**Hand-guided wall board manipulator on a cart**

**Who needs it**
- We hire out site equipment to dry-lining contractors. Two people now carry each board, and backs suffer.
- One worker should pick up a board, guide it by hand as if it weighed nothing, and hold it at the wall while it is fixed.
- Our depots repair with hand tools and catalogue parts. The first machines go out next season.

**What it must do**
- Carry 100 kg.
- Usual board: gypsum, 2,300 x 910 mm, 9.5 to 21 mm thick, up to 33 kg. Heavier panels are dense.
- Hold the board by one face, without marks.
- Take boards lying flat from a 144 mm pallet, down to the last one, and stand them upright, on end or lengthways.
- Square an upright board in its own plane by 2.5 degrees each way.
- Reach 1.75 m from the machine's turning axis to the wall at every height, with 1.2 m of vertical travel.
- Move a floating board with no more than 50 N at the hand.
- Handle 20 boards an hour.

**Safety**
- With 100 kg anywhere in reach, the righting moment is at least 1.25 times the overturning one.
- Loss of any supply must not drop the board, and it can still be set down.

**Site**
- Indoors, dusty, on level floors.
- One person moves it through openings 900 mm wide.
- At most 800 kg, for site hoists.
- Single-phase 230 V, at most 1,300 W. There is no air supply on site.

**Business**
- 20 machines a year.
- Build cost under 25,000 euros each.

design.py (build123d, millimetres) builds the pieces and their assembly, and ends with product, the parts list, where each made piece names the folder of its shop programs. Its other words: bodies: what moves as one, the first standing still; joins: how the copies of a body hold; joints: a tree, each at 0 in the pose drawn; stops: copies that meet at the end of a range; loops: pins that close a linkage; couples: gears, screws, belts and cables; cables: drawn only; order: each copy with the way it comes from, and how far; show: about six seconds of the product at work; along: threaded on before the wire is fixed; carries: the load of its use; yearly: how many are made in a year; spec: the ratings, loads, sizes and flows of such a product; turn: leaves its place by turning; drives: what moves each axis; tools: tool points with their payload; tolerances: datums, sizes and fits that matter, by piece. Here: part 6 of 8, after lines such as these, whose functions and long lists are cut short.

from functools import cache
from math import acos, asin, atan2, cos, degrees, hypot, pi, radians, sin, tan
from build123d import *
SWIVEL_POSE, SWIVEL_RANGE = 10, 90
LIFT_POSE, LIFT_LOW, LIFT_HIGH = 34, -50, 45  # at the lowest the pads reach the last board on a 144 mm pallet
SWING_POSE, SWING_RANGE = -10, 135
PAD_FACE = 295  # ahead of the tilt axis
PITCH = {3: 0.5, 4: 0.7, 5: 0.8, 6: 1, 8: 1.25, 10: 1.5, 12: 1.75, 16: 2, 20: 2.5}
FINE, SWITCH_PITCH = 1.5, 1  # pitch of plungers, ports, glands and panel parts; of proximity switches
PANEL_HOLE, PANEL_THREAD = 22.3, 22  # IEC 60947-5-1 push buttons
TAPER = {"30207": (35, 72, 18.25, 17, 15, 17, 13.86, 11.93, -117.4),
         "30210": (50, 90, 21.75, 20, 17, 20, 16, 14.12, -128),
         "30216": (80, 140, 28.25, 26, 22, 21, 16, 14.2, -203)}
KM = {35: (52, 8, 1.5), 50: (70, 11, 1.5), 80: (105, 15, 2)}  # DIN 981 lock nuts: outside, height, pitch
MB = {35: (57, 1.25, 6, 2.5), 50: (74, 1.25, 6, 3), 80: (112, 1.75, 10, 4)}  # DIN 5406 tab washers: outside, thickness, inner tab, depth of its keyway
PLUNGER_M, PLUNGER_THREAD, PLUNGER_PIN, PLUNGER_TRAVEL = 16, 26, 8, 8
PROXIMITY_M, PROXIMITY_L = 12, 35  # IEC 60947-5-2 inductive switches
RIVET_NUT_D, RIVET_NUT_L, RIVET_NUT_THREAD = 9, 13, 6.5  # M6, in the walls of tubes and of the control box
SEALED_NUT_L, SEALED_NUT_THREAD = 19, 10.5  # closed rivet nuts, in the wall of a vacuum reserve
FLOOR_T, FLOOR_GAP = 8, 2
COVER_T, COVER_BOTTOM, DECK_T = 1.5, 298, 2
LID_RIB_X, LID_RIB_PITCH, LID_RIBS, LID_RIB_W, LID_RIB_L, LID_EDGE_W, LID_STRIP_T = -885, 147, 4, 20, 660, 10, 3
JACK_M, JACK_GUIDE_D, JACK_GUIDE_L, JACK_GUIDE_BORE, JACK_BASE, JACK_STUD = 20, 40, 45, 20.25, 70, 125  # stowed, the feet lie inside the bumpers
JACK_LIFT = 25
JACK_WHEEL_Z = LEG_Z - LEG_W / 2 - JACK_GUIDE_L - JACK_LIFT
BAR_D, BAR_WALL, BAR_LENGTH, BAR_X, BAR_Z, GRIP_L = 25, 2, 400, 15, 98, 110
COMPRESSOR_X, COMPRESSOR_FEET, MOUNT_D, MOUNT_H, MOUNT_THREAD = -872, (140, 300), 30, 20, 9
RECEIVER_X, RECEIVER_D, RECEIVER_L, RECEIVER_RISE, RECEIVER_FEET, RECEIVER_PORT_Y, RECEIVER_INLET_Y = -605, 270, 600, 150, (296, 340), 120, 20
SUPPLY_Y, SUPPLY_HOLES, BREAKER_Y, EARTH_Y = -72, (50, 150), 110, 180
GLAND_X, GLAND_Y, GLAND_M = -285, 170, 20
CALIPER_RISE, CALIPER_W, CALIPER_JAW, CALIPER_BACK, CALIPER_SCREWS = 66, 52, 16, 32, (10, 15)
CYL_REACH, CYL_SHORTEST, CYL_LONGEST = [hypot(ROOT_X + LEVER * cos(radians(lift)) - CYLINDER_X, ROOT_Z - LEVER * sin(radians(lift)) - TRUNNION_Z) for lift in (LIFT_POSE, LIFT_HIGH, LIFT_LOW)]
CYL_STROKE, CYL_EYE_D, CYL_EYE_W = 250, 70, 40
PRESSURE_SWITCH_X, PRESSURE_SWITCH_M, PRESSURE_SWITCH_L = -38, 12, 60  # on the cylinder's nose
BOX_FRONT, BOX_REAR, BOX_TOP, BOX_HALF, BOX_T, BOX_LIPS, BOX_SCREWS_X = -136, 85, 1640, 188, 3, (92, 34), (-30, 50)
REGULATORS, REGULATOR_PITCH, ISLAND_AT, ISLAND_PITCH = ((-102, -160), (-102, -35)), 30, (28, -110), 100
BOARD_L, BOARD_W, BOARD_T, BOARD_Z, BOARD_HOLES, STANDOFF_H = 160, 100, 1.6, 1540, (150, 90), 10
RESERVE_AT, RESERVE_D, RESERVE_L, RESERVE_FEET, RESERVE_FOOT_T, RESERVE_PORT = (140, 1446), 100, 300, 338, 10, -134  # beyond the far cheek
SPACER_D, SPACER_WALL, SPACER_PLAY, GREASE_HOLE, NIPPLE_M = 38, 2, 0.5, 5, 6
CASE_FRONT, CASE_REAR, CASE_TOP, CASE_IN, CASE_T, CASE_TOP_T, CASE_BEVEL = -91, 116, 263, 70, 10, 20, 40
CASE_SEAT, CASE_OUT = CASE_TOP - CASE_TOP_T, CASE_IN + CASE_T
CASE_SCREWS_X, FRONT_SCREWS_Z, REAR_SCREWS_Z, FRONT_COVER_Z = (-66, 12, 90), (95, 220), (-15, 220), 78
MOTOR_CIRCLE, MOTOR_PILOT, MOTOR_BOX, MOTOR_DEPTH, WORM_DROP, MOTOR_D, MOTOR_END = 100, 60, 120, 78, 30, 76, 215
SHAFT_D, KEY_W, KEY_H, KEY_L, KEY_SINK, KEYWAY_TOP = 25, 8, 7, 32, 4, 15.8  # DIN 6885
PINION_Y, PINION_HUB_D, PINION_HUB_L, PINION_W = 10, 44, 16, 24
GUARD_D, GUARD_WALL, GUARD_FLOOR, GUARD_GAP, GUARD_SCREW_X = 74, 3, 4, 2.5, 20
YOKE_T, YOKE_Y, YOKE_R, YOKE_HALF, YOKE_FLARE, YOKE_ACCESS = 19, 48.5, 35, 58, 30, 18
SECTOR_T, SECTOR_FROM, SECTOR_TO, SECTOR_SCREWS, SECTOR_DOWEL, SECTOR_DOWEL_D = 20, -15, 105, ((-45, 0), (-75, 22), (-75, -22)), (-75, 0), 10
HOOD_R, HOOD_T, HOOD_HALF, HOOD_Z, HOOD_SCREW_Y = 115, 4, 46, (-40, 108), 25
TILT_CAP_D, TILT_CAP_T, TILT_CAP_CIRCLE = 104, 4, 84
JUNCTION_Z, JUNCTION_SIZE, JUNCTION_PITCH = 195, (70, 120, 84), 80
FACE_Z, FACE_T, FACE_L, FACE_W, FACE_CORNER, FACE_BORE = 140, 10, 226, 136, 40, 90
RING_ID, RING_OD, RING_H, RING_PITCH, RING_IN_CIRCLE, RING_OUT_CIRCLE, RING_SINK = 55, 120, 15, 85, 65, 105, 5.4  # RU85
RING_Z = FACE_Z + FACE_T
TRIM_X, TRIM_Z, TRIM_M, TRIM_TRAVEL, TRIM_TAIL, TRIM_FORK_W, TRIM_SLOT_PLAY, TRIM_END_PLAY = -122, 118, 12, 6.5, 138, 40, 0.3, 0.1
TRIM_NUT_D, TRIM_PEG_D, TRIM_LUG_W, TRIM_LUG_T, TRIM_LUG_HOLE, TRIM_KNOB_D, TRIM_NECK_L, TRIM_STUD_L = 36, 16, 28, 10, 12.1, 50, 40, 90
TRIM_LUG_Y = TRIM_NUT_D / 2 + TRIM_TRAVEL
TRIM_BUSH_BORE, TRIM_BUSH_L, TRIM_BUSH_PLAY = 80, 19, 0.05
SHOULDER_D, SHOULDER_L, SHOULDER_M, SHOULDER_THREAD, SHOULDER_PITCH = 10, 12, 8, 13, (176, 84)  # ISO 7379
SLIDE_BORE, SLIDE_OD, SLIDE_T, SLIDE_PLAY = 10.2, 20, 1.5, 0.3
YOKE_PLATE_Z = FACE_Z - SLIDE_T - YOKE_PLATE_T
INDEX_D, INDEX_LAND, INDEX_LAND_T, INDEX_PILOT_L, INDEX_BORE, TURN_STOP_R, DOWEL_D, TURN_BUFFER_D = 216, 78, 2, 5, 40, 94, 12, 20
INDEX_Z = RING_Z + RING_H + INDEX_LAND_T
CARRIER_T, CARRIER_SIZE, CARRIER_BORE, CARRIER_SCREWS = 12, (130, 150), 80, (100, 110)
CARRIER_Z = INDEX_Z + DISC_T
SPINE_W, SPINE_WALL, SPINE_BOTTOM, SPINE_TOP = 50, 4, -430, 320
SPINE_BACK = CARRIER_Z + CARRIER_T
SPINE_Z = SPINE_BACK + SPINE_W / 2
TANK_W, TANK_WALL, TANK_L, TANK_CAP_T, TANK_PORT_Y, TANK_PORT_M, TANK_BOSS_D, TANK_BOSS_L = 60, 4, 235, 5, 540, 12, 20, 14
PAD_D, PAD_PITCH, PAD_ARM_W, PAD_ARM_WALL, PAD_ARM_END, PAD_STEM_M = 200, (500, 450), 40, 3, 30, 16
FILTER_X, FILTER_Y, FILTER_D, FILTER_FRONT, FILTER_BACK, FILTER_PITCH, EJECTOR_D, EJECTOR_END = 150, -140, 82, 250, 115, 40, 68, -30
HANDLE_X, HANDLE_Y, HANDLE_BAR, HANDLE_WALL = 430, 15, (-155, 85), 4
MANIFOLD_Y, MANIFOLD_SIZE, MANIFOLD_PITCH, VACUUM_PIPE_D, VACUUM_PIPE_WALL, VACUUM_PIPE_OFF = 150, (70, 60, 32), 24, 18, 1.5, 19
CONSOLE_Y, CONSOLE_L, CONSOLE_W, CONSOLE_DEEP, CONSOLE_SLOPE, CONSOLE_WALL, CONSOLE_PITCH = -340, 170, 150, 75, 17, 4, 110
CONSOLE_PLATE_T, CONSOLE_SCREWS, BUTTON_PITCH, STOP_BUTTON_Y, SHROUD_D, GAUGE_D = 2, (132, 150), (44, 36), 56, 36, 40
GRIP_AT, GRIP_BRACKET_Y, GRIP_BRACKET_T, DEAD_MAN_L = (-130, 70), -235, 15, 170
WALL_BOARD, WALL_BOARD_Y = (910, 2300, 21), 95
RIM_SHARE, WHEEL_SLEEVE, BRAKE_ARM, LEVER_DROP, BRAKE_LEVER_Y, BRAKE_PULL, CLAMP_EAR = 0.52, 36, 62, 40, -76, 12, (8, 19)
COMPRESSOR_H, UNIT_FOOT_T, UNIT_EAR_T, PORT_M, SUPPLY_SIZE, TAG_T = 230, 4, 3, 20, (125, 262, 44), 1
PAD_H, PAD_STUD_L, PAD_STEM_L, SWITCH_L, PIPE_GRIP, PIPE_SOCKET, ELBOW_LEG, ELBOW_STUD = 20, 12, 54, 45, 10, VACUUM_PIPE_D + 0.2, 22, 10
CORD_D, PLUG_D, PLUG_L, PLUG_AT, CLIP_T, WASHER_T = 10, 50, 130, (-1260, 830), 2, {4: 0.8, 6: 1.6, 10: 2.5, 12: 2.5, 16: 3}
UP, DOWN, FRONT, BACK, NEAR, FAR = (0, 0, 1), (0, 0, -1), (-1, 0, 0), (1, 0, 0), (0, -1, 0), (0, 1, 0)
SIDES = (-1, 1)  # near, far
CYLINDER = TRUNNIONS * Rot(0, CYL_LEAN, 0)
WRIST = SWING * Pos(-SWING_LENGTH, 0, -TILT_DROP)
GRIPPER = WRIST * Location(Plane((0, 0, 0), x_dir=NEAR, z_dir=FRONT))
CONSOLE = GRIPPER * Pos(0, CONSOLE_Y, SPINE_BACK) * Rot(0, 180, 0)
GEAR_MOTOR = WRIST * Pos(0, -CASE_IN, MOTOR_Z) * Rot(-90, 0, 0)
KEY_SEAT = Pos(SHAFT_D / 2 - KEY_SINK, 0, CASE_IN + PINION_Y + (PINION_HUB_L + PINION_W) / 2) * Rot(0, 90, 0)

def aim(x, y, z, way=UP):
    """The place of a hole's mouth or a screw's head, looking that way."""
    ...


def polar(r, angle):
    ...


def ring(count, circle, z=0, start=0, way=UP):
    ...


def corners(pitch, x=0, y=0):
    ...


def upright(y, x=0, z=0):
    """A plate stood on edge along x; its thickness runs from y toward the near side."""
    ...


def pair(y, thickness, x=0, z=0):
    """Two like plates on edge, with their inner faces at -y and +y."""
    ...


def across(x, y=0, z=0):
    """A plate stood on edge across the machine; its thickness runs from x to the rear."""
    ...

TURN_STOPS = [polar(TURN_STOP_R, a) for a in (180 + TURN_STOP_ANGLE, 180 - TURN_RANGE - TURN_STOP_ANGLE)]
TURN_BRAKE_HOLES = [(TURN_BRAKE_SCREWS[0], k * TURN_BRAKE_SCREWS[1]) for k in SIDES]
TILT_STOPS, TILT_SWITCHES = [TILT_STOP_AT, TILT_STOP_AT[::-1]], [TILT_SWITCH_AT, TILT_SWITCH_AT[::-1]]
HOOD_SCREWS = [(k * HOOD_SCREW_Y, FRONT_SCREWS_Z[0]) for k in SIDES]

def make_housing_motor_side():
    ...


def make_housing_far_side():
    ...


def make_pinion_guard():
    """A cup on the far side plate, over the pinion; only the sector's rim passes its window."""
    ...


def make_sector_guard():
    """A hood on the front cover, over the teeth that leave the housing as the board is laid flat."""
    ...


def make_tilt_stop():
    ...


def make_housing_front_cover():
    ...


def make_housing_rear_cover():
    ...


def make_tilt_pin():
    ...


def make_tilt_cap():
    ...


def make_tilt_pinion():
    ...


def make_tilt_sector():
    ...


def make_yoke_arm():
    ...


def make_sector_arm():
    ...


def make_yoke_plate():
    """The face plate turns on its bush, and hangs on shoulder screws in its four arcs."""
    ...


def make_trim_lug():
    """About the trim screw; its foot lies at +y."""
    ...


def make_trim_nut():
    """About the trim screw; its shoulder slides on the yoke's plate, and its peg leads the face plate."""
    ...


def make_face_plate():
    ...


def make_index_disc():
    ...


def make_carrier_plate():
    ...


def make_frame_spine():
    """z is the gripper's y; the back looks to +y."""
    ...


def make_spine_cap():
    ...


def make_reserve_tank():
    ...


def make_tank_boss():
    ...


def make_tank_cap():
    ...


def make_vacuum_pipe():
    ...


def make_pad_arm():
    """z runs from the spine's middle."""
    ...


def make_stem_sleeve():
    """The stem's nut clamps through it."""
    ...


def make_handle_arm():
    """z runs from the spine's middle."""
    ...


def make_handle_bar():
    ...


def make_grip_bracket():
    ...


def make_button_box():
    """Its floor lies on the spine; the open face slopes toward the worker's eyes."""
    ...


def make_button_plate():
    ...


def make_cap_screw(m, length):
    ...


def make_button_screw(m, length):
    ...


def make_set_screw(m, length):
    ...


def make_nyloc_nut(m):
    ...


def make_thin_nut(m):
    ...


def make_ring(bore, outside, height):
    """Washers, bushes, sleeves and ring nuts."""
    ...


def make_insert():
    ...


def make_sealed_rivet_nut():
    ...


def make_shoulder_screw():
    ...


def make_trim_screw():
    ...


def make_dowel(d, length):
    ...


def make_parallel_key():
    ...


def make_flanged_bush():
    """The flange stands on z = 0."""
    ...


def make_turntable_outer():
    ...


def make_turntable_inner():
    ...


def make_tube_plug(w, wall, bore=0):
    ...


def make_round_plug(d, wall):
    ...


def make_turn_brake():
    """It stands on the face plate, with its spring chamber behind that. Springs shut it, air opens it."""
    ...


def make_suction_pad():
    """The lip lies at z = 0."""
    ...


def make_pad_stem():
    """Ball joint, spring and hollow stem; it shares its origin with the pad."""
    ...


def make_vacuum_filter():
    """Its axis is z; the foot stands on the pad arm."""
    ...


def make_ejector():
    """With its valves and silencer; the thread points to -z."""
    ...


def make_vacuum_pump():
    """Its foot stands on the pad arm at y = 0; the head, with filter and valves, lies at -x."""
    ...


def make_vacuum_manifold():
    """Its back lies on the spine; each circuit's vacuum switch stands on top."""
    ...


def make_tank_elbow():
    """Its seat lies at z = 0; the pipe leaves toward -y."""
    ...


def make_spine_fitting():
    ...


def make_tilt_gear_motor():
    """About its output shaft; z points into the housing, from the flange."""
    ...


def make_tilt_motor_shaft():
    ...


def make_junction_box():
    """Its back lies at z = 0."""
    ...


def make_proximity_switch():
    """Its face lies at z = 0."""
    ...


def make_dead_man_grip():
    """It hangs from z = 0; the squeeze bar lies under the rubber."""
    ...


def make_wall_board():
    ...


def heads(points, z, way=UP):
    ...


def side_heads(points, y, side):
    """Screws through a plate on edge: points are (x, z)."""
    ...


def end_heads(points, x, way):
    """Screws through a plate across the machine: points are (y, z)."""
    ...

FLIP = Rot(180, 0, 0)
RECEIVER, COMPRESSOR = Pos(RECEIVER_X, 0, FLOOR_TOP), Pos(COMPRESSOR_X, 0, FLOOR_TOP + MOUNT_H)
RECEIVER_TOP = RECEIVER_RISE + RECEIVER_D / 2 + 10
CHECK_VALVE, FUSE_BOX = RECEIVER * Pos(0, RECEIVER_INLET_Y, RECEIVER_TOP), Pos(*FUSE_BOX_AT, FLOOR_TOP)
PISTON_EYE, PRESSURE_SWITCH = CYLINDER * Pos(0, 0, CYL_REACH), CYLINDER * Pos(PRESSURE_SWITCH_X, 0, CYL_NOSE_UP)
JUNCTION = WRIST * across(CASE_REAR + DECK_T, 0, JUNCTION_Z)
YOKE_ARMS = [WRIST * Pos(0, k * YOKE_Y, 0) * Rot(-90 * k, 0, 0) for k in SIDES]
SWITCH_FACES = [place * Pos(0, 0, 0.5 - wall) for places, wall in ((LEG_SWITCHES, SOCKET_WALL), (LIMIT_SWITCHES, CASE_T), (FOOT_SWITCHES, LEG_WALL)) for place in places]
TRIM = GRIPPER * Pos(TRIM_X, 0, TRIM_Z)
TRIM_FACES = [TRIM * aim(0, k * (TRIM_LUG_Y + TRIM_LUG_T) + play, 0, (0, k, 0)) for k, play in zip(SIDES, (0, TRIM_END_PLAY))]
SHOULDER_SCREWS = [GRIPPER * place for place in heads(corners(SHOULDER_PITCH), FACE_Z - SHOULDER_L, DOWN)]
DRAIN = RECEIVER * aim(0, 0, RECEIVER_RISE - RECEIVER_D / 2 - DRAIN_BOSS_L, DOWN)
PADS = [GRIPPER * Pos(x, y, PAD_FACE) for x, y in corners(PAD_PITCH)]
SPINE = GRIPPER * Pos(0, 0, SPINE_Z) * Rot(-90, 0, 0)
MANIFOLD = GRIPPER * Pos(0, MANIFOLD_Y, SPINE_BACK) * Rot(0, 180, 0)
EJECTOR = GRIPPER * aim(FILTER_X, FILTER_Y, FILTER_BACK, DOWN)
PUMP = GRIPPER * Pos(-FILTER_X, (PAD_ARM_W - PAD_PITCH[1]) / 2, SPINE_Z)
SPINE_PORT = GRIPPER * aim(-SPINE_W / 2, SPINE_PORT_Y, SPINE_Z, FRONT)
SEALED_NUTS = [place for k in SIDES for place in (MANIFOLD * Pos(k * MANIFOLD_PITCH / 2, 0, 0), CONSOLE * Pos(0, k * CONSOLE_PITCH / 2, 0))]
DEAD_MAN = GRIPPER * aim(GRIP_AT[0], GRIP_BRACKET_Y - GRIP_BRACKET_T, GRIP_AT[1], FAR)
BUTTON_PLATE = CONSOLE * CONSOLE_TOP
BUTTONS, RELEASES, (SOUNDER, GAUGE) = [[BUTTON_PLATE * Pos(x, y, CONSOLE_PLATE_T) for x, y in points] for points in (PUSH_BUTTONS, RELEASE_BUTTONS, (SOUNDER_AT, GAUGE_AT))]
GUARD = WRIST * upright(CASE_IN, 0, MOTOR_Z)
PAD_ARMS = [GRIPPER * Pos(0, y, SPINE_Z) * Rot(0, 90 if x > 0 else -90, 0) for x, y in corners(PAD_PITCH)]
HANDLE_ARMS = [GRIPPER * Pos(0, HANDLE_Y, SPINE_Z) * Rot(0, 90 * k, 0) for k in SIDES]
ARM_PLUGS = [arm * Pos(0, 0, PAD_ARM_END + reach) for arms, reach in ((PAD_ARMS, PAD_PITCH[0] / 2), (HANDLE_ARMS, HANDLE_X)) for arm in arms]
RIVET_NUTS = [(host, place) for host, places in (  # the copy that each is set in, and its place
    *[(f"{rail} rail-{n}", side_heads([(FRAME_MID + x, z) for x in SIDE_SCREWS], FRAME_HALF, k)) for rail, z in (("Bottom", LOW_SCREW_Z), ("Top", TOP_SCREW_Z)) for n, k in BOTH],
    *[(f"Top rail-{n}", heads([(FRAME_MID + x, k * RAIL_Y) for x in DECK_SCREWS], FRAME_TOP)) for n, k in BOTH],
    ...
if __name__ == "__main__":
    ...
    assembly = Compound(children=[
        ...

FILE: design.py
        WRIST * upright(-CASE_IN) * make_housing_motor_side(),  # Housing motor side-1
        WRIST * upright(CASE_OUT) * make_housing_far_side(),  # Housing far side-1
        *[WRIST * place * make_button_screw(8, 25) for k in SIDES for place in side_heads([(x, CASE_TOP - CASE_TOP_T / 2) for x in CASE_SCREWS_X], CASE_OUT, k)],  # Housing screw
        WRIST * across(CASE_FRONT - DECK_T) * make_housing_front_cover(),  # Housing front cover-1
        *[WRIST * aim(CASE_FRONT - DECK_T, k * (CASE_IN + CASE_T / 2), z, FRONT) * make_button_screw(5, 12) for z in FRONT_SCREWS_Z for k in SIDES],  # Housing front screw
        WRIST * upright(HOOD_HALF) * make_sector_guard(),  # Sector guard-1
        *[WRIST * place * make_ring(4.3, 9, WASHER_T[4]) for place in end_heads(HOOD_SCREWS, CASE_FRONT - DECK_T - HOOD_T, FRONT)],  # Hood washer
        *[WRIST * place * make_button_screw(4, 16) for place in end_heads(HOOD_SCREWS, CASE_FRONT - DECK_T - HOOD_T - WASHER_T[4], FRONT)],  # Hood screw
        *[WRIST * place * make_nyloc_nut(4) for place in end_heads(HOOD_SCREWS, CASE_FRONT, BACK)],  # Hood nut
        WRIST * make_housing_rear_cover(),  # Housing rear cover-1
        *[WRIST * aim(CASE_REAR + DECK_T, k * (CASE_IN + CASE_T / 2), z, BACK) * make_button_screw(5, 12) for z in REAR_SCREWS_Z for k in SIDES],  # Housing rear screw
        JUNCTION * make_junction_box(),  # Junction box-1
        *[JUNCTION * aim(k * JUNCTION_PITCH / 2, 0, -DECK_T, DOWN) * make_button_screw(5, 10) for k in SIDES],  # Junction screw
        # tilt
        GEAR_MOTOR * make_tilt_gear_motor(),  # Tilt gear motor-1
        *[GEAR_MOTOR * place * make_button_screw(8, 25) for place in ring(6, MOTOR_CIRCLE, -CASE_T, 30, DOWN)],  # Motor screw
        GEAR_MOTOR * make_tilt_motor_shaft(),  # Tilt motor shaft-1
        GEAR_MOTOR * KEY_SEAT * make_parallel_key(),  # Pinion key-1
        GEAR_MOTOR * Pos(0, 0, CASE_IN + PINION_Y) * make_tilt_pinion(),  # Tilt pinion-1
        GEAR_MOTOR * aim(0, SHAFT_D / 2 + 10, CASE_IN + PINION_Y + PINION_HUB_L / 2, FAR) * make_set_screw(6, 10),  # Pinion set screw-1
        GUARD * make_pinion_guard(),  # Pinion guard-1
        *[GUARD * Pos(k * GUARD_SCREW_X, 0, GUARD_FLOOR) * make_ring(4.3, 9, WASHER_T[4]) for k in SIDES],  # Guard washer
        *[GUARD * Pos(k * GUARD_SCREW_X, 0, GUARD_FLOOR + WASHER_T[4]) * make_cap_screw(4, 12) for k in SIDES],  # Guard screw
        *[WRIST * aim(x, CASE_IN, z, NEAR) * make_tilt_stop() for x, z in TILT_STOPS],  # Tilt stop
        *[WRIST * place * make_cap_screw(10, 25) for place in side_heads(TILT_STOPS, CASE_OUT, 1)],  # Tilt stop screw
        *[place * make_proximity_switch() for place in SWITCH_FACES[2:4]],  # Tilt switch
        WRIST * upright(CASE_OUT) * make_tilt_pin(),  # Tilt pin-1
        *[WRIST * place * make_tilt_cap() for place in pair(CASE_OUT, TILT_CAP_T)],  # Tilt cap
        *[WRIST * place * make_button_screw(8, 16) for k in SIDES for place in side_heads([(0, 0)], CASE_OUT + TILT_CAP_T, k)],  # Tilt pin screw
        *[WRIST * place * make_button_screw(6, 12) for k in SIDES for place in side_heads([polar(TILT_CAP_CIRCLE / 2, 45 + 90 * i) for i in range(4)], CASE_OUT + TILT_CAP_T, k)],  # Tilt cap screw
        YOKE_ARMS[0] * make_yoke_arm(),  # Yoke arm-1
        YOKE_ARMS[1] * make_sector_arm(),  # Sector arm-1
        WRIST * upright(YOKE_Y) * make_tilt_sector(),  # Tilt sector-1
        *[WRIST * aim(x, YOKE_Y - SECTOR_T, z, NEAR) * make_cap_screw(10, 35) for x, z in SECTOR_SCREWS],  # Sector screw
        YOKE_ARMS[1] * Pos(*SECTOR_DOWEL, 2 - SECTOR_T) * make_dowel(SECTOR_DOWEL_D, 35),  # Sector dowel-1
        *[place * Pos(0, 0, YOKE_T) * make_flanged_bush() for place in YOKE_ARMS],  # Tilt bush
        GRIPPER * Pos(0, 0, YOKE_PLATE_Z) * make_yoke_plate(),  # Yoke plate-1
        # trim
        *[TRIM * place * make_trim_lug() for place in pair(TRIM_LUG_Y, TRIM_LUG_T)],  # Trim lug

        TRIM * make_trim_nut(),  # Trim nut-1
        *[place * make_ring(13, 24, WASHER_T[12]) for place in TRIM_FACES],  # Trim washer
        TRIM_FACES[0] * Pos(0, 0, WASHER_T[12]) * make_trim_screw(),  # Trim screw-1
        *[TRIM_FACES[1] * Pos(0, 0, WASHER_T[12] + k * TRIM_M / 2) * make_thin_nut(TRIM_M) for k in range(2)],  # Trim lock nut
        GRIPPER * Pos(0, 0, YOKE_PLATE_Z) * make_ring(TRIM_BUSH_BORE, FACE_BORE, TRIM_BUSH_L),  # Trim bush-1
        *[place * Pos(0, 0, z) * make_ring(SLIDE_BORE, SLIDE_OD, SLIDE_T) for z in (-SHOULDER_L, -SLIDE_T) for place in SHOULDER_SCREWS],  # Slide washer
        *[place * make_shoulder_screw() for place in SHOULDER_SCREWS],  # Shoulder screw
        GRIPPER * Pos(0, 0, FACE_Z) * make_face_plate(),  # Face plate-1
        # turntable
        GRIPPER * Pos(0, 0, RING_Z) * Rot(0, 0, 22.5) * make_turntable_outer(),  # Turntable outer ring-1
        *[GRIPPER * place * make_cap_screw(5, 16) for place in ring(8, RING_OUT_CIRCLE, RING_Z + RING_H - RING_SINK, 22.5)],  # Outer ring screw
        GRIPPER * Pos(0, 0, RING_Z) * make_turntable_inner(),  # Turntable inner ring-1
        *[GRIPPER * place * make_cap_screw(5, 20) for place in ring(8, RING_IN_CIRCLE, CARRIER_Z)],  # Inner ring screw
        GRIPPER * Pos(-TURN_STOP_R, 0, FACE_Z) * make_dowel(DOWEL_D, 24),  # Turn striker-1
        GRIPPER * Pos(-TURN_STOP_R, 0, RING_Z) * make_ring(DOWEL_D - 0.2, TURN_BUFFER_D, 14),  # Turn buffer-1
        GRIPPER * Pos(0, 0, INDEX_Z) * make_index_disc(),  # Index disc-1
        *[GRIPPER * place * make_dowel(DOWEL_D, 20) for place in heads(TURN_STOPS, CARRIER_Z, DOWN)],  # Turn stop pin
        GRIPPER * Pos(0, 0, RING_Z) * make_turn_brake(),  # Turn brake-1
        *[GRIPPER * place * make_cap_screw(8, 25) for place in heads(TURN_BRAKE_HOLES, FACE_Z, DOWN)],  # Turn brake screw
        # pad frame
        GRIPPER * Pos(0, 0, CARRIER_Z) * make_carrier_plate(),  # Carrier plate-1
        *[GRIPPER * place * make_cap_screw(8, 20) for place in heads(corners(CARRIER_SCREWS), SPINE_BACK)],  # Carrier screw
        SPINE * make_frame_spine(),  # Frame spine-1
        SPINE * Pos(0, 0, SPINE_BOTTOM - TANK_CAP_T) * make_spine_cap(),  # Spine cap-1
        *[place * make_sealed_rivet_nut() for place in SEALED_NUTS],  # Sealed rivet nut
        SPINE * Pos(0, 0, SPINE_TOP + TANK_CAP_T) * make_reserve_tank(),  # Reserve tank-1
        *[SPINE * Pos(0, 0, z) * make_tank_cap() for z in (SPINE_TOP, SPINE_TOP + TANK_CAP_T + TANK_L)],  # Tank cap
        *[place * make_tank_boss() for place in (GRIPPER * Pos(0, TANK_PORT_Y, SPINE_Z - TANK_W / 2), SPINE_PORT * FLIP)],  # Tank boss
        SPINE_PORT * make_spine_fitting(),  # Spine fitting-1
        *[place * make_pad_arm() for place in PAD_ARMS],  # Pad arm
        *[GRIPPER * place * make_stem_sleeve() for place in heads(corners(PAD_PITCH), SPINE_Z)],  # Stem sleeve
        *[place * make_handle_arm() for place in HANDLE_ARMS],  # Handle arm
        *[place * make_tube_plug(PAD_ARM_W, PAD_ARM_WALL) for place in ARM_PLUGS],  # Arm plug
        *[SPINE * Pos(k * HANDLE_X, 0, HANDLE_BAR[0]) * make_handle_bar() for k in SIDES],  # Handle bar
        *[SPINE * aim(k * HANDLE_X, 0, z, way) * make_round_plug(BAR_D, HANDLE_WALL) for z, way in zip(HANDLE_BAR, (DOWN, UP)) for k in SIDES],  # Handle plug
        GRIPPER * upright(GRIP_BRACKET_Y) * make_grip_bracket(),  # Grip bracket-1
        DEAD_MAN * make_dead_man_grip(),  # Dead-man grip-1
        DEAD_MAN * Pos(0, 0, GRIP_BRACKET_T) * make_cap_screw(10, 30),  # Grip screw-1
        *[place * make_suction_pad() for place in PADS],  # Suction pad
        *[place * make_pad_stem() for place in PADS],  # Pad stem
        *[GRIPPER * place * make_thin_nut(PAD_STEM_M) for place in heads(corners(PAD_PITCH), SPINE_Z - PAD_ARM_W / 2, DOWN)],  # Stem nut
        GRIPPER * Pos(FILTER_X, FILTER_Y, 0) * make_vacuum_filter(),  # Vacuum filter-1
        *[GRIPPER * aim(FILTER_X + k * FILTER_PITCH / 2, (PAD_ARM_W - PAD_PITCH[1]) / 2 - PAD_ARM_WALL, SPINE_Z, NEAR) * make_cap_screw(6, 16) for k in SIDES],  # Filter screw
        EJECTOR * make_ejector(),  # Ejector-1
        PUMP * make_vacuum_pump(),  # Vacuum pump-1
        *[PUMP * aim(k * FILTER_PITCH / 2, -PAD_ARM_WALL, 0, NEAR) * make_cap_screw(6, 16) for k in SIDES],  # Pump screw
        MANIFOLD * make_vacuum_manifold(),  # Vacuum manifold-1
        *[MANIFOLD * Pos(k * MANIFOLD_PITCH / 2, 0, MANIFOLD_SIZE[2]) * make_cap_screw(6, 45) for k in SIDES],  # Manifold screw
        MANIFOLD * aim(0, MANIFOLD_SIZE[1] / 2 - PIPE_GRIP, VACUUM_PIPE_OFF, FAR) * make_vacuum_pipe(),  # Vacuum pipe-1
        GRIPPER * Pos(0, TANK_PORT_Y, SPINE_Z - TANK_W / 2) * Rot(0, 180, 0) * make_tank_elbow(),  # Tank elbow-1
        CONSOLE * make_button_box(),  # Button box-1
        *[CONSOLE * Pos(0, k * CONSOLE_PITCH / 2, CONSOLE_WALL) * make_ring(6.4, 12, WASHER_T[6]) for k in SIDES],  # Button box washer
        *[CONSOLE * Pos(0, k * CONSOLE_PITCH / 2, CONSOLE_WALL + WASHER_T[6]) * make_button_screw(6, 20) for k in SIDES],  # Button box screw
        *[BUTTON_PLATE * place * make_insert() for place in heads(corners(CONSOLE_SCREWS), 0)],  # Insert
        BUTTON_PLATE * make_button_plate(),  # Button plate-1
        *[BUTTON_PLATE * place * make_cap_screw(4, 8) for place in heads(corners(CONSOLE_SCREWS), CONSOLE_PLATE_T)],  # Button plate screw
        GRIPPER * Pos(0, WALL_BOARD_Y, PAD_FACE) * make_wall_board(),  # Wall board-1
    ])

# ================================================================ bill of materials
S235, S355, SHEET, PIN_STEEL, ALU, ALU_TUBE = "mild steel S235", "structural steel S355", "steel DC01", "case-hardening steel 16MnCr5", "aluminium 6061-T6", "aluminium 6063-T6"
LIGHT, GREY, DARK, ZINC, GROUND, RUBBER, BLACK = "#d9d9d6 paint", "#85868a paint", "#606166 paint", "zinc steel", "ground steel", "black rubber", "black plastic"

MADE = {  # material and finish: copies of each piece
    (S235, LIGHT): {
        "Bottom rail": 2, "Top rail": 2, "Bottom cross rail": 2, "Top cross rail": 3, "Frame post": 8, "Floor plate": 1, "Pedestal pad": 1, "Pedestal rib": 4, "Axle bracket": 2,
        "Steering shelf": 1, "Board rest": 1, "Rest stay": 2, "Fork crown": 1, "Fork leg": 2, "Steering column": 1, "Column cap": 1, "Tiller clevis": 2, "Tiller tube": 1,
        "Tiller sleeve": 1, "Tiller head floor": 1, "Tiller head": 1, "Tiller bar": 1, "Caliper ledge": 1, "Tilt cap": 2, "Elbow shield": 1, "Shield rib": 2},
    (S355, LIGHT): {
        "Main rail": 2, "Cross beam": 2, "Pedestal pipe": 1, "Pedestal head": 1, "Stub axle": 2, "Outrigger socket": 2, "Lock boss": 2, "Outrigger leg": 2, "Jack guide": 2, "Kingpin": 1,
        "Swivel drum": 1, "Turret base": 1, "Turret cheek": 2, "Turret front web": 1, "Turret rear web": 1, "Cheek rib": 2, "Pin boss": 4, "Lift beam": 1, "Beam eye": 2, "Lift lever": 2,
        "Elbow housing": 1, "Elbow ear": 2, "Elbow crown": 1, "Swing hub": 1, "Swing beam": 1, "Hub doubler": 2, "Hub cap": 1, "Drop tube": 1, "Arm gusset": 2, "Wrist spindle": 1, "Wrist striker": 1},
    (S355, GREY): {"Turret side": 2, "Turret end plate": 1},
    (S355, DARK): {"Yoke arm": 1, "Sector arm": 1, "Yoke plate": 1, "Trim lug": 2, "Face plate": 1, "Levelling rod": 1, "Rod eye": 2},
    (S355, "blackened steel"): {"Index disc": 1, "Wrist disc": 1},  # a brake grips each rim
    (S235, DARK): {"Ballast plate": 6},
    (S235, ZINC): {"Keeper plate": 6, "Tilt stop": 2, "Jack nut": 2},
    (S235, "bright steel"): {"Needle spacer": 2},
    (SHEET, LIGHT): {"Side cover": 2, "Front cover": 1, "Rear cover": 1, "Front lid": 1, "Deck half": 2, "Tiller lid": 1, "Control box": 1, "Box bracket": 2},
    (SHEET, DARK): {"Box cover": 1},
    ("galvanised steel DX51D", ZINC): {"Mains panel": 1},
    ("steel C45", "bright steel"): {"Swivel spindle": 1, "Swing spindle": 1, "Bearing cartridge": 2},
    ("brass C360", "brass"): {"Trim nut": 1},
    ("alloy steel 42CrMo4", "blackened steel"): {"Tilt pinion": 1, "Tilt sector": 1},  # the stock comes quenched and tempered
    (PIN_STEEL, GROUND): {"Trunnion pin": 2, "Beam pin": 2, "Rod pin": 2, "Lever pin": 1, "Tilt pin": 1},
    ("stainless steel 304", "stainless steel"): {"Swivel disc": 1, "Swing disc": 1},
    (ALU, LIGHT): {"Housing top": 1, "Housing motor side": 1, "Housing far side": 1, "Carrier plate": 1, "Tank cap": 2, "Spine cap": 1, "Tank boss": 2, "Grip bracket": 1},
    (ALU_TUBE, LIGHT): {"Frame spine": 1, "Reserve tank": 1, "Pad arm": 4, "Stem sleeve": 4, "Handle arm": 2, "Handle bar": 2},
    (ALU_TUBE, "aluminium"): {"Vacuum pipe": 1},
    ("aluminium 5052-H32", LIGHT): {"Housing front cover": 1, "Housing rear cover": 1, "Button plate": 1},
    ("acetal (POM)", "white plastic"): {"Column steady": 1},
    ("ASA", "#c9c9c6 plastic"): {"Button box": 1, "Pinion guard": 1, "Sector guard": 1},
    ("FR4", "green"): {"Interlock board": 1},
    (S235, GREY): {"Floor ballast": 1}}

STANDARD = {  # screws in tapped metal go in with thread lock
    "ISO4762 M3x6": {"Board screw": 6}, "ISO4762 M4x5": {"Supply screw": 4}, "ISO4762 M4x8": {"Button plate screw": 4}, "ISO4762 M4x10": {"Earth screw": 1, "Cover earth screw": 1, "Fuse box screw": 2},
    "ISO4762 M4x12": {"Breaker screw": 2, "Guard screw": 2}, "ISO4762 M4x16": {"Encoder screw": 2}, "ISO4762 M5x16": {"Outer ring screw": 8, "Clamp screw": 1}, "ISO4762 M5x20": {"Inner ring screw": 8},
    "ISO4762 M6x16": {"Keeper screw": 12, "Filter screw": 2, "Pump screw": 2, "Leg stop screw": 4}, "ISO4762 M6x35": {"Steady screw": 2}, "ISO4762 M6x45": {"Manifold screw": 2},
    "ISO4762 M8x12": {"Compressor screw": 4, "Receiver screw": 4}, "ISO4762 M8x16": {"Box screw": 4}, "ISO4762 M8x20": {"Carrier screw": 4},
    "ISO4762 M8x25": {"Steering cartridge screw": 4, "Turn brake screw": 2}, "ISO4762 M8x30": {"Wrist cartridge screw": 4, "Swing caliper screw": 2},
    "ISO4762 M8x35": {"Swivel caliper screw": 2, "Ledge screw": 6}, "ISO4762 M8x50": {"Wrist brake screw": 2}, "ISO4762 M8x55": {"Steering stop screw": 1, "Column bolt": 1},
    "ISO4762 M10x25": {"Tilt stop screw": 2}, "ISO4762 M10x30": {"Swing flange screw": 6, "Grip screw": 1}, "ISO4762 M10x35": {"Sector screw": 3}, "ISO4762 M10x60": {"Wrist stop screw": 1},
    "ISO4762 M12x40": {"Drum screw": 8, "Turret screw": 8}, "ISO4762 M12x55": {"Swing stop screw": 2}, "ISO4762 M12x60": {"Swing striker screw": 1},
    "ISO4762 M16x60": {"Swivel striker screw": 1}, "ISO4762 M16x70": {"Swivel stop screw": 2},
    "ISO7380 M4x12": {"Unit screw": 14}, "ISO7380 M4x16": {"Hood screw": 2}, "ISO7380 M5x8": {"Clip screw": 3}, "ISO7380 M5x10": {"Junction screw": 2}, "ISO7380 M5x12": {"Housing front screw": 4, "Housing rear screw": 4},
    "ISO7380 M6x8": {"Mains panel screw": 4}, "ISO7380 M6x12": {"Roof screw": 6, "Reserve screw": 2, "Tilt cap screw": 8},
    "ISO7380 M6x16": {"Side cover screw": 24, "Front cover screw": 6, "Rear cover screw": 6, "Lid screw": 4, "Deck screw": 8, "Tiller lid screw": 2, "Box cover screw": 4, "Box side screw": 2},
    "ISO7380 M6x20": {"Rest screw": 4, "Button box screw": 2}, "ISO7380 M8x16": {"Tilt pin screw": 2}, "ISO7380 M8x20": {"Swivel disc screw": 4}, "ISO7380 M8x25": {"Housing screw": 6, "Motor screw": 6},
    "ISO4017 M10x20": {"Axle screw": 2}, "ISO4017 M12x100": {"Tiller bolt": 1}, "ISO4017 M16x40": {"Floor ballast bolt": 2}, "ISO4017 M16x140": {"Ballast bolt": 4}, "ISO4017 M20x130": {"Rear axle": 1},
    "ISO4026 M6x10": {"Pinion set screw": 1}, "ISO4026 M8x12": {"Lever set screw": 2},
    "ISO10511 M4": {"Cover earth nut": 1, "Earth nut": 1, "Breaker nut": 2, "Unit nut": 14, "Hood nut": 2}, "ISO7040 M8": {"Column nut": 1}, "ISO7040 M12": {"Tiller nut": 1}, "ISO7040 M20": {"Rear axle nut": 1},
    "ISO4035 M12": {"Trim lock nut": 2}, "ISO4035 M16x1.5": {"Stem nut": 4},
    "ISO7089 M4": {"Guard washer": 2, "Hood washer": 2}, "ISO7089 M6": {"Button box washer": 2, "Steady washer": 2}, "ISO7089 M12": {"Swing stop washer": 2, "Trim washer": 2}, "ISO7089 M16": {"Ballast washer": 4, "Floor ballast washer": 2}, "INSERT M4x8": {"Insert": 4},
    "ISO2338 8x24": {"Housing dowel": 4}, "ISO2338 10x35": {"Sector dowel": 1}, "ISO2338 10x80": {"Tiller stop pin": 1}, "ISO2338 12x20": {"Turn stop pin": 2}, "ISO2338 12x24": {"Turn striker": 1}}


def thread(male, d, depth, places=(Location(),), pitch=None):
    """Threads that run that deep under each place."""
    return [{"male": male, "d": d, "pitch": pitch or PITCH[d], "from": point(place), "to": point(place, 0, 0, -depth)} for place in places]


def point(frame, x=0, y=0, z=0):
    return [round(v, 3) for v in (frame * Pos(x, y, z)).position]


def toward(frame, way):
    return [round(v, 6) for v in (frame * Pos(way)).position - frame.position]


def unit(sold_as, *parts, **more):
    """The parts of a bought unit: name, copies, material, finish, grams and threads."""
    return [(name, count, {"bought": sold_as, "material": material, "finish": finish, "grams": grams} | more | ({"threads": sum(threads, [])} if threads else {}))
            for name, count, material, finish, grams, *threads in parts]


def taper_bearing(code, name, count, cup_grams, cone_grams):
    return unit("taper roller bearing {}, {} x {} x {}".format(code, *TAPER[code]), (name + " cup", count, "bearing steel 100Cr6", GROUND, cup_grams), (name + " cone", count, "bearing steel 100Cr6", GROUND, cone_grams))


def lock_nut(m, name, count, grams, washer_grams):
    return (unit(f"lock nut KM{m // 5}, M{m} x {KM[m][2]}", (name + " nut", count, "steel", "blackened steel", grams, thread(False, m, -KM[m][1], pitch=KM[m][2])))
            + unit(f"tab washer MB{m // 5}, {m} x {MB[m][0]} x {MB[m][1]}", (name + " tab washer", count, "steel", "bright steel", washer_grams)))


def panel_unit(sold_as, name, head, count, finish):
    return unit(sold_as, (name, count, "pa6", BLACK, 35, thread(True, PANEL_THREAD, 13, pitch=FINE)), (f"{name} {head}", count, "pa6", finish, 10),
                (name + " nut", count, "pa6", "grey plastic", 4, thread(False, PANEL_THREAD, -6, pitch=FINE)))


BOUGHT = [
    *taper_bearing("30207", "Cartridge", 4, 106, 214), *taper_bearing("30210", "Swing", 2, 178, 362), *taper_bearing("30216", "Swivel", 2, 528, 1072),
    *lock_nut(35, "Cartridge", 2, 53, 10), *lock_nut(50, "Swing", 1, 148, 15), *lock_nut(80, "Swivel", 1, 400, 42),
    *unit("rotary shaft seal 110 x 140 x 12, type A, nbr", ("Swivel seal", 1, "rubber", RUBBER, 110)),
    *unit("rotary shaft seal 65 x 90 x 10, type A, nbr", ("Swing seal", 1, "rubber", RUBBER, 55)),
    *unit("sheet steel seal ring for a bearing 30207, 35 x 70 x 0.3", ("Cartridge seal ring", 4, ZINC, ZINC, 8)),
    *unit("sheet steel seal ring for a bearing 30210, 50 x 88 x 0.3", ("Swing seal ring", 1, ZINC, ZINC, 12)),
    *unit("needle bearing with machined ring NK30/30, 30 x 40 x 30", ("Needle bearing", 4, "bearing steel 100Cr6", GROUND, 104), ("Piston bearing", 1, "bearing steel 100Cr6", GROUND, 104)),
    *unit("needle bearing with machined ring NK20/20, 20 x 28 x 20", ("Rod bearing", 4, "bearing steel 100Cr6", GROUND, 34)),
    *unit("rotary shaft seal 30 x 40 x 4, type G, one lip, nbr", ("Needle seal", 4, "rubber", RUBBER, 3), ("Piston seal", 2, "rubber", RUBBER, 3)),
    *unit("rotary shaft seal 20 x 28 x 4, type G, one lip, nbr", ("Rod seal", 4, "rubber", RUBBER, 2)),
    *unit("straight cone grease nipple M6 x 1, 7 across flats", *[(name, count, ZINC, ZINC, 3, thread(True, NIPPLE_M, 5.5)) for name, count in (("Grease nipple", 2), ("Rod nipple", 2), ("Piston nipple", 1))]),
    *unit("flanged composite bush 30 x 34 x 26, flange 42", ("Tilt bush", 2, "mild steel strip with sintered bronze and PTFE lining", "tin-plated steel", 45)),
    *unit("bronze thrust washer 30.2 x 54 x 1.5", ("Beam washer", 4, "bronze", "bronze", 20)),
    *unit("bronze thrust washer 20.2 x 36 x 1.5", ("Rod washer", 4, "bronze", "bronze", 9)),
    *unit("bronze bush 80 x 90 x 19", ("Trim bush", 1, "bronze", "bronze", 223)),
    *unit("bronze thrust washer with PTFE lining 10.2 x 20 x 1.5", ("Slide washer", 8, "bronze", "bronze", 3)),
    *unit("shoulder screw 10 x 12, M8, ISO 7379, 12.9", ("Shoulder screw", 4, "alloy steel 42CrMo4", "blackened steel", 22, thread(True, SHOULDER_M, SHOULDER_THREAD, [Pos(0, 0, -SHOULDER_L)]))),
    *unit("star knob 50 on a steel neck of 40, with a stud M12 x 90", ("Trim screw", 1, "steel", "black", 200, thread(True, TRIM_M, TRIM_STUD_L))),
    *unit("bolted crossed roller bearing 55 x 120 x 15, static 29.5 kN", ("Turntable outer ring", 1, "bearing steel 100Cr6", GROUND, 631),
          ("Turntable inner ring", 1, "bearing steel 100Cr6", GROUND, 369, thread(False, 5, RING_H, ring(8, RING_IN_CIRCLE, RING_H)))),
    *unit("index plunger M16x1.5, pin 8, travel 8, no rest position", ("Index plunger", 2, ZINC, ZINC, 35, thread(True, PLUNGER_M, PLUNGER_THREAD, pitch=FINE)), ("Index pin", 2, "steel", "black", 35)),
    *unit("parallel key DIN6885 A 8 x 7 x 32, steel C45", ("Pinion key", 1, "steel C45", "bright steel", 13)),
    *unit("stop roller 22 x 43, bore 8.4, steel core with urethane jacket", ("Steering stop", 1, "steel", "black", 70)),
    *unit("stop roller 28 x 40, bore 12.4, steel core with urethane jacket", ("Swing stop", 2, "steel", "black", 105), ("Swing striker", 1, "steel", "black", 105)),
    *unit("stop roller 36 x 40, bore 16.4, steel core with urethane jacket", ("Swivel stop", 2, "steel", "black", 170), ("Swivel striker", 1, "steel", "black", 170)),
    *unit("steel spacer sleeve 10.5 x 24 x 40", ("Wrist stop post", 1, ZINC, ZINC, 115)), *unit("urethane buffer sleeve 12 x 20 x 14, 90 Shore A", ("Turn buffer", 1, "urethane rubber", RUBBER, 4)),
    *unit("solid rubber wheel 250 x 60 on a bolted steel rim, ball bearings, bore 25, 450 kg", ("Front wheel sleeve", 2, "steel", ZINC, 350), ("Front wheel centre", 2, "steel", GREY, 1900),
          ("Front tyre", 2, "rubber", RUBBER, 2500)),
    *unit("solid rubber wheel 200 x 50 with drum brake, ball bearings, bore 20, 400 kg", ("Rear brake plate", 1, "steel", GREY, 700), ("Rear wheel centre", 1, "steel", GREY, 1300),
          ("Rear tyre", 1, "rubber", RUBBER, 1300)),
    *unit("large washer 10.5 x 30 x 2.5", ("Axle washer", 2, ZINC, ZINC, 12)),
    *unit("levelling foot M20 x 125 with star wheel, base 70, 15 kN", ("Jack", 2, ZINC, ZINC, 940, thread(True, JACK_M, JACK_STUD, [Pos(0, 0, JACK_WHEEL_Z + JACK_STUD)]))),
    *unit("friction washer 12.2 x 44 x 2, rubber-bound fibre", ("Friction washer", 2, "rubber", RUBBER, 5)),
    *unit("latching brake lever for a 25 mm bar, with its cable", ("Brake lever clamp", 1, "aluminium", "black", 45, thread(False, 5, CLAMP_EAR[0] - 1, [aim(-CLAMP_EAR[0], CLAMP_EAR[1], 0, FRONT)])), ("Brake lever", 1, "aluminium", "black", 35)),
    *unit("rubber handle grip 25 x 110", ("Tiller grip", 2, "rubber", RUBBER, 55)),
    *unit("tube plug 60 x 60 x 4", ("Leg plug", 2, "polyethylene", BLACK, 15)), *unit("tube plug 60 x 60 x 4 with a cable grip", ("Leg cable plug", 2, "polyethylene", BLACK, 15)),
    *unit("tube plug 60 x 60 x 5 with a 30 mm cable hole", ("Conduit bush", 2, "polyethylene", BLACK, 12)),
    *unit("steel spacer sleeve 6.4 x 10 x 18", ("Steady sleeve", 2, ZINC, ZINC, 3)),
    *unit("steel rivet nut M6, flush head, for walls of 3 to 5.5, as set", ("Rivet nut", len(RIVET_NUTS), ZINC, ZINC, 3, thread(False, 6, RIVET_NUT_THREAD, [Pos(0, 0, RIVET_NUT_THREAD - RIVET_NUT_L)]))),
    *unit("closed-end rivet nut M6 with a seal under its head, as set", ("Sealed rivet nut", len(SEALED_NUTS), ZINC, ZINC, 5, thread(False, 6, SEALED_NUT_THREAD, [Pos(0, 0, RIVET_NUT_THREAD - RIVET_NUT_L)]))),
    *unit("tube plug 40 x 40 x 3", ("Arm plug", 6, "polyethylene", BLACK, 7)), *unit("round tube plug 25 x 4", ("Handle plug", 4, "polyethylene", BLACK, 2)),
    *unit("rubber fender profile D 30 x 25, cut to length", ("Side bumper", 2, "rubber", RUBBER, 900), ("End bumper", 4, "rubber", RUBBER, 115)),
    *unit("self-adhesive rubber strip 20 x 3, cut to length", ("Lid rib", LID_RIBS, "rubber", "grey rubber", 48)), *unit("self-adhesive rubber strip 10 x 3, cut to length", ("Lid edge", 2, "rubber", RUBBER, 21)),
    *unit("foam rubber bump pad 90 x 60 x 18", ("Head pad", 1, "foam", RUBBER, 20)),
    *unit("blank aluminium rating plate 66 x 54 x 0.5, self-adhesive", ("Rating plate", 1, "aluminium", "black", 5)),
    *unit("rubber buffer mount 30 x 20 M8, stud 8 mm and tapped hole", ("Rubber mount", 4, "rubber on steel plates", RUBBER, 40, thread(True, 8, FLOOR_T), thread(False, 8, MOUNT_THREAD, [Pos(0, 0, MOUNT_H)]))),
    *unit("oil-free piston compressor 230 V 750 W, IP54, 10 bar, 90 l/min, with thermal cut-out", ("Compressor", 1, "aluminium", "aluminium", 12000)),
    *unit("air receiver 30 l, 11 bar, with safety valve and IP54 pressure switch 230 V with unloader valve",
          ("Air receiver", 1, "steel", GREY, 14000, thread(False, PORT_M, 12, [Pos(0, RECEIVER_PORT_Y, RECEIVER_TOP), RECEIVER.inverse() * CHECK_VALVE, RECEIVER.inverse() * DRAIN], FINE))),
    *unit("compressor check valve M20 x 1.5, 200 C, with unloader port and 450 mm of steel-braided PTFE hose", ("Check valve", 1, "brass", "brass", 260, thread(True, PORT_M, 10, pitch=FINE))),
    *unit("air reservoir 2 l, 16 bar, with inlet check valve and hand bleed", ("Air reserve", 1, "aluminium", "aluminium", 1300, thread(False, 6, RESERVE_FOOT_T, [aim(0, k * RESERVE_FEET / 2, 0, DOWN) for k in SIDES]))),
    *unit("automatic float drain for an air receiver, M20 x 1.5", ("Drain valve", 1, "aluminium", "aluminium", 180, thread(True, PORT_M, 10, pitch=FINE))),
    *unit("air filter regulator with gauge, set to 7 bar, M20 x 1.5", ("Filter regulator", 1, "aluminium", "black", 450, thread(True, PORT_M, 10, pitch=FINE))),
    *unit("low-friction air cylinder 160 x 250, 13.2 kN pull at 7 bar, rod side ported through its foot, with urethane end buffers, spring rod lock, trunnion bores, pilot check valve, stroke sensor and pressure sensor",
          ("Lift cylinder", 1, "aluminium", LIGHT, 17200, thread(False, PRESSURE_SWITCH_M, 12, [CYLINDER.inverse() * PRESSURE_SWITCH], FINE)),
          ("Lift piston", 1, "steel", "chrome", 8730, thread(False, NIPPLE_M, 10, [Pos(0, 0, CYL_REACH + CYL_EYE_D / 2 - 1)])), ("Cylinder buffer", 2, "urethane rubber", RUBBER, 72)),
    *unit("pressure switch 24 V 1 A, M12 x 1.5, closed under 3.1 bar", ("Cylinder pressure switch", 1, "brass", "brass", 90, thread(True, PRESSURE_SWITCH_M, 10, pitch=FINE))),
    *unit("spring-applied, air-released disc brake caliper, 2.4 kN", ("Brake caliper", 2, "aluminium", "black", 800,
                                                                     thread(False, 8, 18, [aim(CALIPER_SCREWS[0], k * CALIPER_SCREWS[1], -CALIPER_RISE, DOWN) for k in SIDES]))),
    *unit("spring-applied, air-released disc brake caliper, 2.4 kN, wedge-geared", ("Wrist brake", 1, "aluminium", "black", 520)),
    *unit("spring-applied, air-released disc brake caliper, 2.4 kN, flat build", ("Turn brake", 1, "aluminium", "black", 520, thread(False, 8, 18, heads(TURN_BRAKE_HOLES, 0, DOWN)))),
    *unit("electro-pneumatic pressure regulator 24 V 4 W, 0 to 9 bar, 4000 l/min, holds its pressure without power", ("Lift valve", 1, "aluminium", "aluminium", 650)),
    *unit("precision air regulator with gauge, 0.2 to 8 bar", ("Balance regulator", 2, "zinc", "black", 650, thread(False, 6, 12, [aim(0, k * REGULATOR_PITCH / 2, 0, DOWN) for k in SIDES]))),
    *unit("valve island, six air valves 24 V 2 W, with low-pressure switch", ("Valve island", 1, "aluminium", "black", 1200, thread(False, 6, 12, [aim(0, k * ISLAND_PITCH / 2, 0, DOWN) for k in SIDES]))),
    *unit("flat suction pad 200, M16 x 1.5", ("Suction pad", 4, "rubber NBR on aluminium", RUBBER, 650, thread(False, PAD_STEM_M, PAD_STUD_L + 2, [aim(0, 0, -PAD_H, DOWN)], FINE))),
    *unit("sprung ball stem M16 x 1.5 for a suction pad", ("Pad stem", 4, "steel", "chrome", 330, thread(True, PAD_STEM_M, PAD_STUD_L, [aim(0, 0, -PAD_H, DOWN)], FINE),
                                                           thread(True, PAD_STEM_M, PAD_STEM_L, [Pos(0, 0, SPINE_Z + PAD_ARM_W / 2 - PAD_FACE)], FINE))),
    *unit("vacuum dust filter 82 x 135", ("Vacuum filter", 1, "aluminium", LIGHT, 600, thread(False, PORT_M, 14, [aim(0, 0, FILTER_BACK, DOWN)], FINE),
                                                          thread(False, 6, 14, [aim(k * FILTER_PITCH / 2, (PAD_ARM_W - PAD_PITCH[1]) / 2 - FILTER_Y, SPINE_Z, NEAR) for k in SIDES]))),
    *unit("multi-stage vacuum ejector, 100 l/min, to -85 kPa, with latching air-saving valve 24 V 2 W, silencer, check valve, and a blow-off valve on the pads' side of that", ("Ejector", 1, "pa6", BLACK, 480, thread(True, PORT_M, 12, pitch=FINE))),
    *unit("diaphragm vacuum pump 24 V 50 W, 50 l/min, to -85 kPa, with dust filter and a blow-off valve 24 V 2 W",
          ("Vacuum pump", 1, "aluminium", "black", 1400, thread(False, 6, 14, [aim(k * FILTER_PITCH / 2, 0, 0, NEAR) for k in SIDES]))),
    *unit("vacuum manifold for two separate circuits, each with inlet check valve, reserve port, two pad ports with flow valves and a two-level vacuum switch 24 V with display and analogue output", ("Vacuum manifold", 1, "aluminium", "aluminium", 380)),
    *unit("push-in fitting for 10 mm tube, M12 x 1.5", ("Spine fitting", 1, "brass", "chrome", 22, thread(True, TANK_PORT_M, ELBOW_STUD, pitch=FINE))),
    *unit("push-in elbow for 18 mm pipe, M12 x 1.5", ("Tank elbow", 1, "pa6", BLACK, 45, thread(True, TANK_PORT_M, ELBOW_STUD, pitch=FINE))),
    *unit("self-locking helical worm gear motor 24 V 250 W, 120 N m, 8 rpm, with encoder", ("Tilt gear motor", 1, "aluminium", LIGHT, 6800, thread(False, 8, 18, ring(6, MOTOR_CIRCLE, 0, 30, DOWN))),
          ("Tilt motor shaft", 1, "steel", "bright steel", 420)),
    *unit("terminal box 120 x 84 x 70, with conduit glands, a bus node for 16 signals, two of them analogue, and two air valves 24 V 2 W", ("Junction box", 1, "aluminium", GREY, 850, thread(False, 5, 10, [aim(k * JUNCTION_PITCH / 2, 0, 0, DOWN) for k in SIDES]))),
    *panel_unit("one-piece emergency stop button 22 mm, 40 mm head, 2 NC", "Stop button", "head", 2, "red plastic"),
    *panel_unit("one-piece push button 22 mm, momentary, 1 NO, 24 V", "Push button", "cap", len(BUTTONS), "grey plastic"),
    *panel_unit("one-piece push button 22 mm with shroud, momentary, 1 NO, 24 V", "Release button", "cap", 2, "grey plastic"),
    *unit("panel sounder 22 mm, 24 V, 90 dB", ("Sounder", 1, "pa6", BLACK, 35, thread(True, PANEL_THREAD, 13, pitch=FINE)),
          ("Sounder nut", 1, "pa6", "grey plastic", 4, thread(False, PANEL_THREAD, -6, pitch=FINE))),
    *panel_unit("vacuum gauge 40 mm for a 22 mm hole, 0 to -100 kPa", "Vacuum gauge", "dial", 1, "white plastic"),
    *unit("inductive safety switch M12 x 1 x 35, 24 V, 4 mm, two channels, on when clear", ("Leg switch", 2, "brass", "chrome", 25, thread(True, PROXIMITY_M, -PROXIMITY_L, pitch=SWITCH_PITCH))),
    *unit("inductive safety switch M12 x 1 x 35, 24 V, two channels, on when near, with spiral lead", ("Foot switch", 2, "brass", "chrome", 25, thread(True, PROXIMITY_M, -PROXIMITY_L, pitch=SWITCH_PITCH))),
    *unit("inductive switch M12 x 1 x 35, 24 V, 4 mm", ("Tilt switch", 2, "brass", "chrome", 25, thread(True, PROXIMITY_M, -PROXIMITY_L, pitch=SWITCH_PITCH))),
    *unit("thin nut M12 x 1, 17 across", ("Switch nut", 6, "brass", "chrome", 4, thread(False, PROXIMITY_M, -4, pitch=SWITCH_PITCH))),
    *unit("absolute magnetic ring 50 x 64 x 6", ("Encoder ring", 1, "steel", "black", 55)), *unit("read head for a magnetic ring, 24 V", ("Encoder head", 1, "aluminium", "black", 25)),
    *panel_unit("one-piece signal lamp 22 mm, LED, 24 V", "Deck lamp", "lens", 2, "white plastic"),
    *panel_unit("rotary main switch 22 mm, 2 poles, 230 V 16 A, two auxiliary contacts, sealed body IP65", "Main switch", "knob", 1, BLACK),
    *panel_unit("push-pull air dump valve 3/2, for a 22 mm hole", "Dump valve", "knob", 1, BLACK),
    *unit("dead-man grip switch 24 V, 2 NO, M10", ("Dead-man grip", 1, "pa6", RUBBER, 160, thread(False, 10, 18))),
    *unit("potted switching supply 230 V to 24 V, 480 W, 20 A, IP65, with terminal box and four M4 inserts", ("Power supply", 1, "aluminium", "aluminium", 2800, thread(False, 4, 4, heads(corners(SUPPLY_HOLES), 0, DOWN)))),
    *unit("circuit breaker 230 V 10 A in an IP65 case", ("Breaker", 1, "pa6", "light grey plastic", 320)),
    *unit("terminal box IP65, 24 V, 20 terminals, with fuses of 20 A, 1 A and 1 A", ("Fuse box", 1, "pa6", "light grey plastic", 420)),
    *unit("terminal strip on a 35 mm rail, 30 double terminals, 24 V 32 A, with fuses of 6.3 A, 3.15 A and 1 A", ("Terminal strip", 1, "pa6", "grey plastic", 420)),
    *unit("reversing DC motor drive 24 V 20 A, with encoder and enable inputs", ("Tilt drive", 1, "aluminium", "aluminium", 350)),
    *unit("contactor, coil 24 V 3 W, contacts 25 A, with mirror contact", ("Stop contactor", 1, "pa6", "light grey plastic", 300)),
    *unit("two-channel safety relay 24 V, force-guided contacts 6 A, with monitored reset", ("Safety relay", 1, "pa6", "yellow plastic", 300)),
    *unit("small programmable controller 24 V, with analogue inputs and outputs and a bus port", ("Controller", 1, "pa6", "light grey plastic", 280)),
    *unit("backup supply 24 V 5 A with charger, shut-down input, and a 2.5 Ah lithium iron phosphate battery with protection and thermistor", ("Backup battery", 1, "pa6", "light grey plastic", 1500)),

    *unit("brass board pillar M3 x 10, stud 3", ("Standoff", 6, "brass", "brass", 2, thread(True, 3, BOX_T), thread(False, 3, 7, [Pos(0, 0, STANDOFF_H)]))),
    *unit("earth ring terminal M4, 1.5 mm2", ("Earth tag", 2, "copper", "tin", 1)),
    *unit("cable gland M20 x 1.5, cable 7 to 13 mm, nylon, IP68", ("Cord gland", 1, "pa6", "light grey plastic", 13, thread(True, GLAND_M, FLOOR_T, pitch=FINE))),
    *unit("mains plug with earth and 30 mA earth leakage trip, 230 V 16 A, IP44, rewireable", ("Mains plug", 1, "pvc", BLACK, 210)),
    *unit("rubber grommet 20 x 15, 1.5 mm panel", ("Rear grommet", 1, "rubber", RUBBER, 2)),
    *unit("rubber grommet 20 x 15, 3 mm panel", ("Sensor grommet", 1, "rubber", RUBBER, 2)),
    *unit("rubber grommet 20 x 15, 6 mm panel", ("Tiller grommet", 1, "rubber", RUBBER, 2)),
    *unit("rubber grommet 8 x 4.5, 4 mm panel", ("Leg grommet", 2, "rubber", RUBBER, 1)),
    *unit("rubber grommet 30 x 23, 3 mm panel", ("Roof grommet", 1, "rubber", RUBBER, 4)),
    *unit("rubber grommet 40 x 34, 12 mm panel", ("Cheek grommet", 1, "rubber", RUBBER, 8)),
    *unit("rubber grommet 104 x 96, 3 mm panel", ("Floor grommet", 1, "rubber", RUBBER, 14)),
    *unit("nylon cable bushing 24 x 19 x 15", ("Hose bush", 6, "pa6", BLACK, 3), ("Floor bush", 1, "pa6", BLACK, 3)),
    *unit("conduit clip 22 mm, band 15 wide, M5", ("Conduit clip", 3, ZINC, ZINC, 17)),
    *unit("gypsum wall board 2300 x 910 x 21", ("Wall board", 1, "gypsum", "#e9e7e2 paint", 33000), prop=True)]

BILL = ([(name, count, {"folder": name.lower().replace(" ", "_"), "material": material, "finish": finish}) for (material, finish), names in MADE.items() for name, count in names.items()]
        + [(name, count, {"bought": size}) for size, names in STANDARD.items() for name, count in names.items()] + BOUGHT)
COUNT = {name: count for name, count, _ in BILL}


def copies(names):
    """'Ballast bolt, Jack-1, Frame post-3..6': all copies, one, or a run."""
    found = []
    for name in names.split(", "):
        base, _, numbers = (name, "", f"1..{COUNT[name]}") if name in COUNT else name.rpartition("-")
        first, _, last = numbers.partition("..")
        found += [f"{base}-{k}" for k in range(int(first), int(last or first) + 1)]
    return found


SET_NUTS = [(nut, host, toward(place, UP)) for nut, (host, place) in zip(copies("Rivet nut"), RIVET_NUTS)]


def joined(how, *pairs):
    """Every copy of the first names with every copy of the second."""
    return [[a, b, how] for first, second in pairs for a in copies(first) for b in copies(second)]


def matched(how, *pairs):
    """Copy by copy."""
    return [[a, b, how] for first, second in pairs for a, b in zip(copies(first), copies(second))]


# ================================================================ joints
def joint(name, kind, on, moves, frame, axis, span=None, **more):
    return {"name": name, "type": kind, "on": on, "moves": moves, "at": point(frame), "axis": toward(frame, axis)} | ({"range": list(span)} if span else {}) | more


LIFT_SPAN, JACK_TURNS = (LIFT_LOW - LIFT_POSE, LIFT_HIGH - LIFT_POSE), 360 * JACK_LIFT / PITCH[JACK_M]
TRIM_TURNS = 360 * TRIM_TRAVEL / PITCH[TRIM_M]
SWIVEL_SPAN, SWING_SPAN = [k * SWIVEL_RANGE - SWIVEL_POSE for k in SIDES], [k * SWING_RANGE - SWING_POSE for k in SIDES]
SIDE_NAMES = list(enumerate(("near", "far"), 1))
PRESSED = [(name, k, place) for name, places in (("Push button", BUTTONS), ("Release button", RELEASES)) for k, place in enumerate(places, 1)]
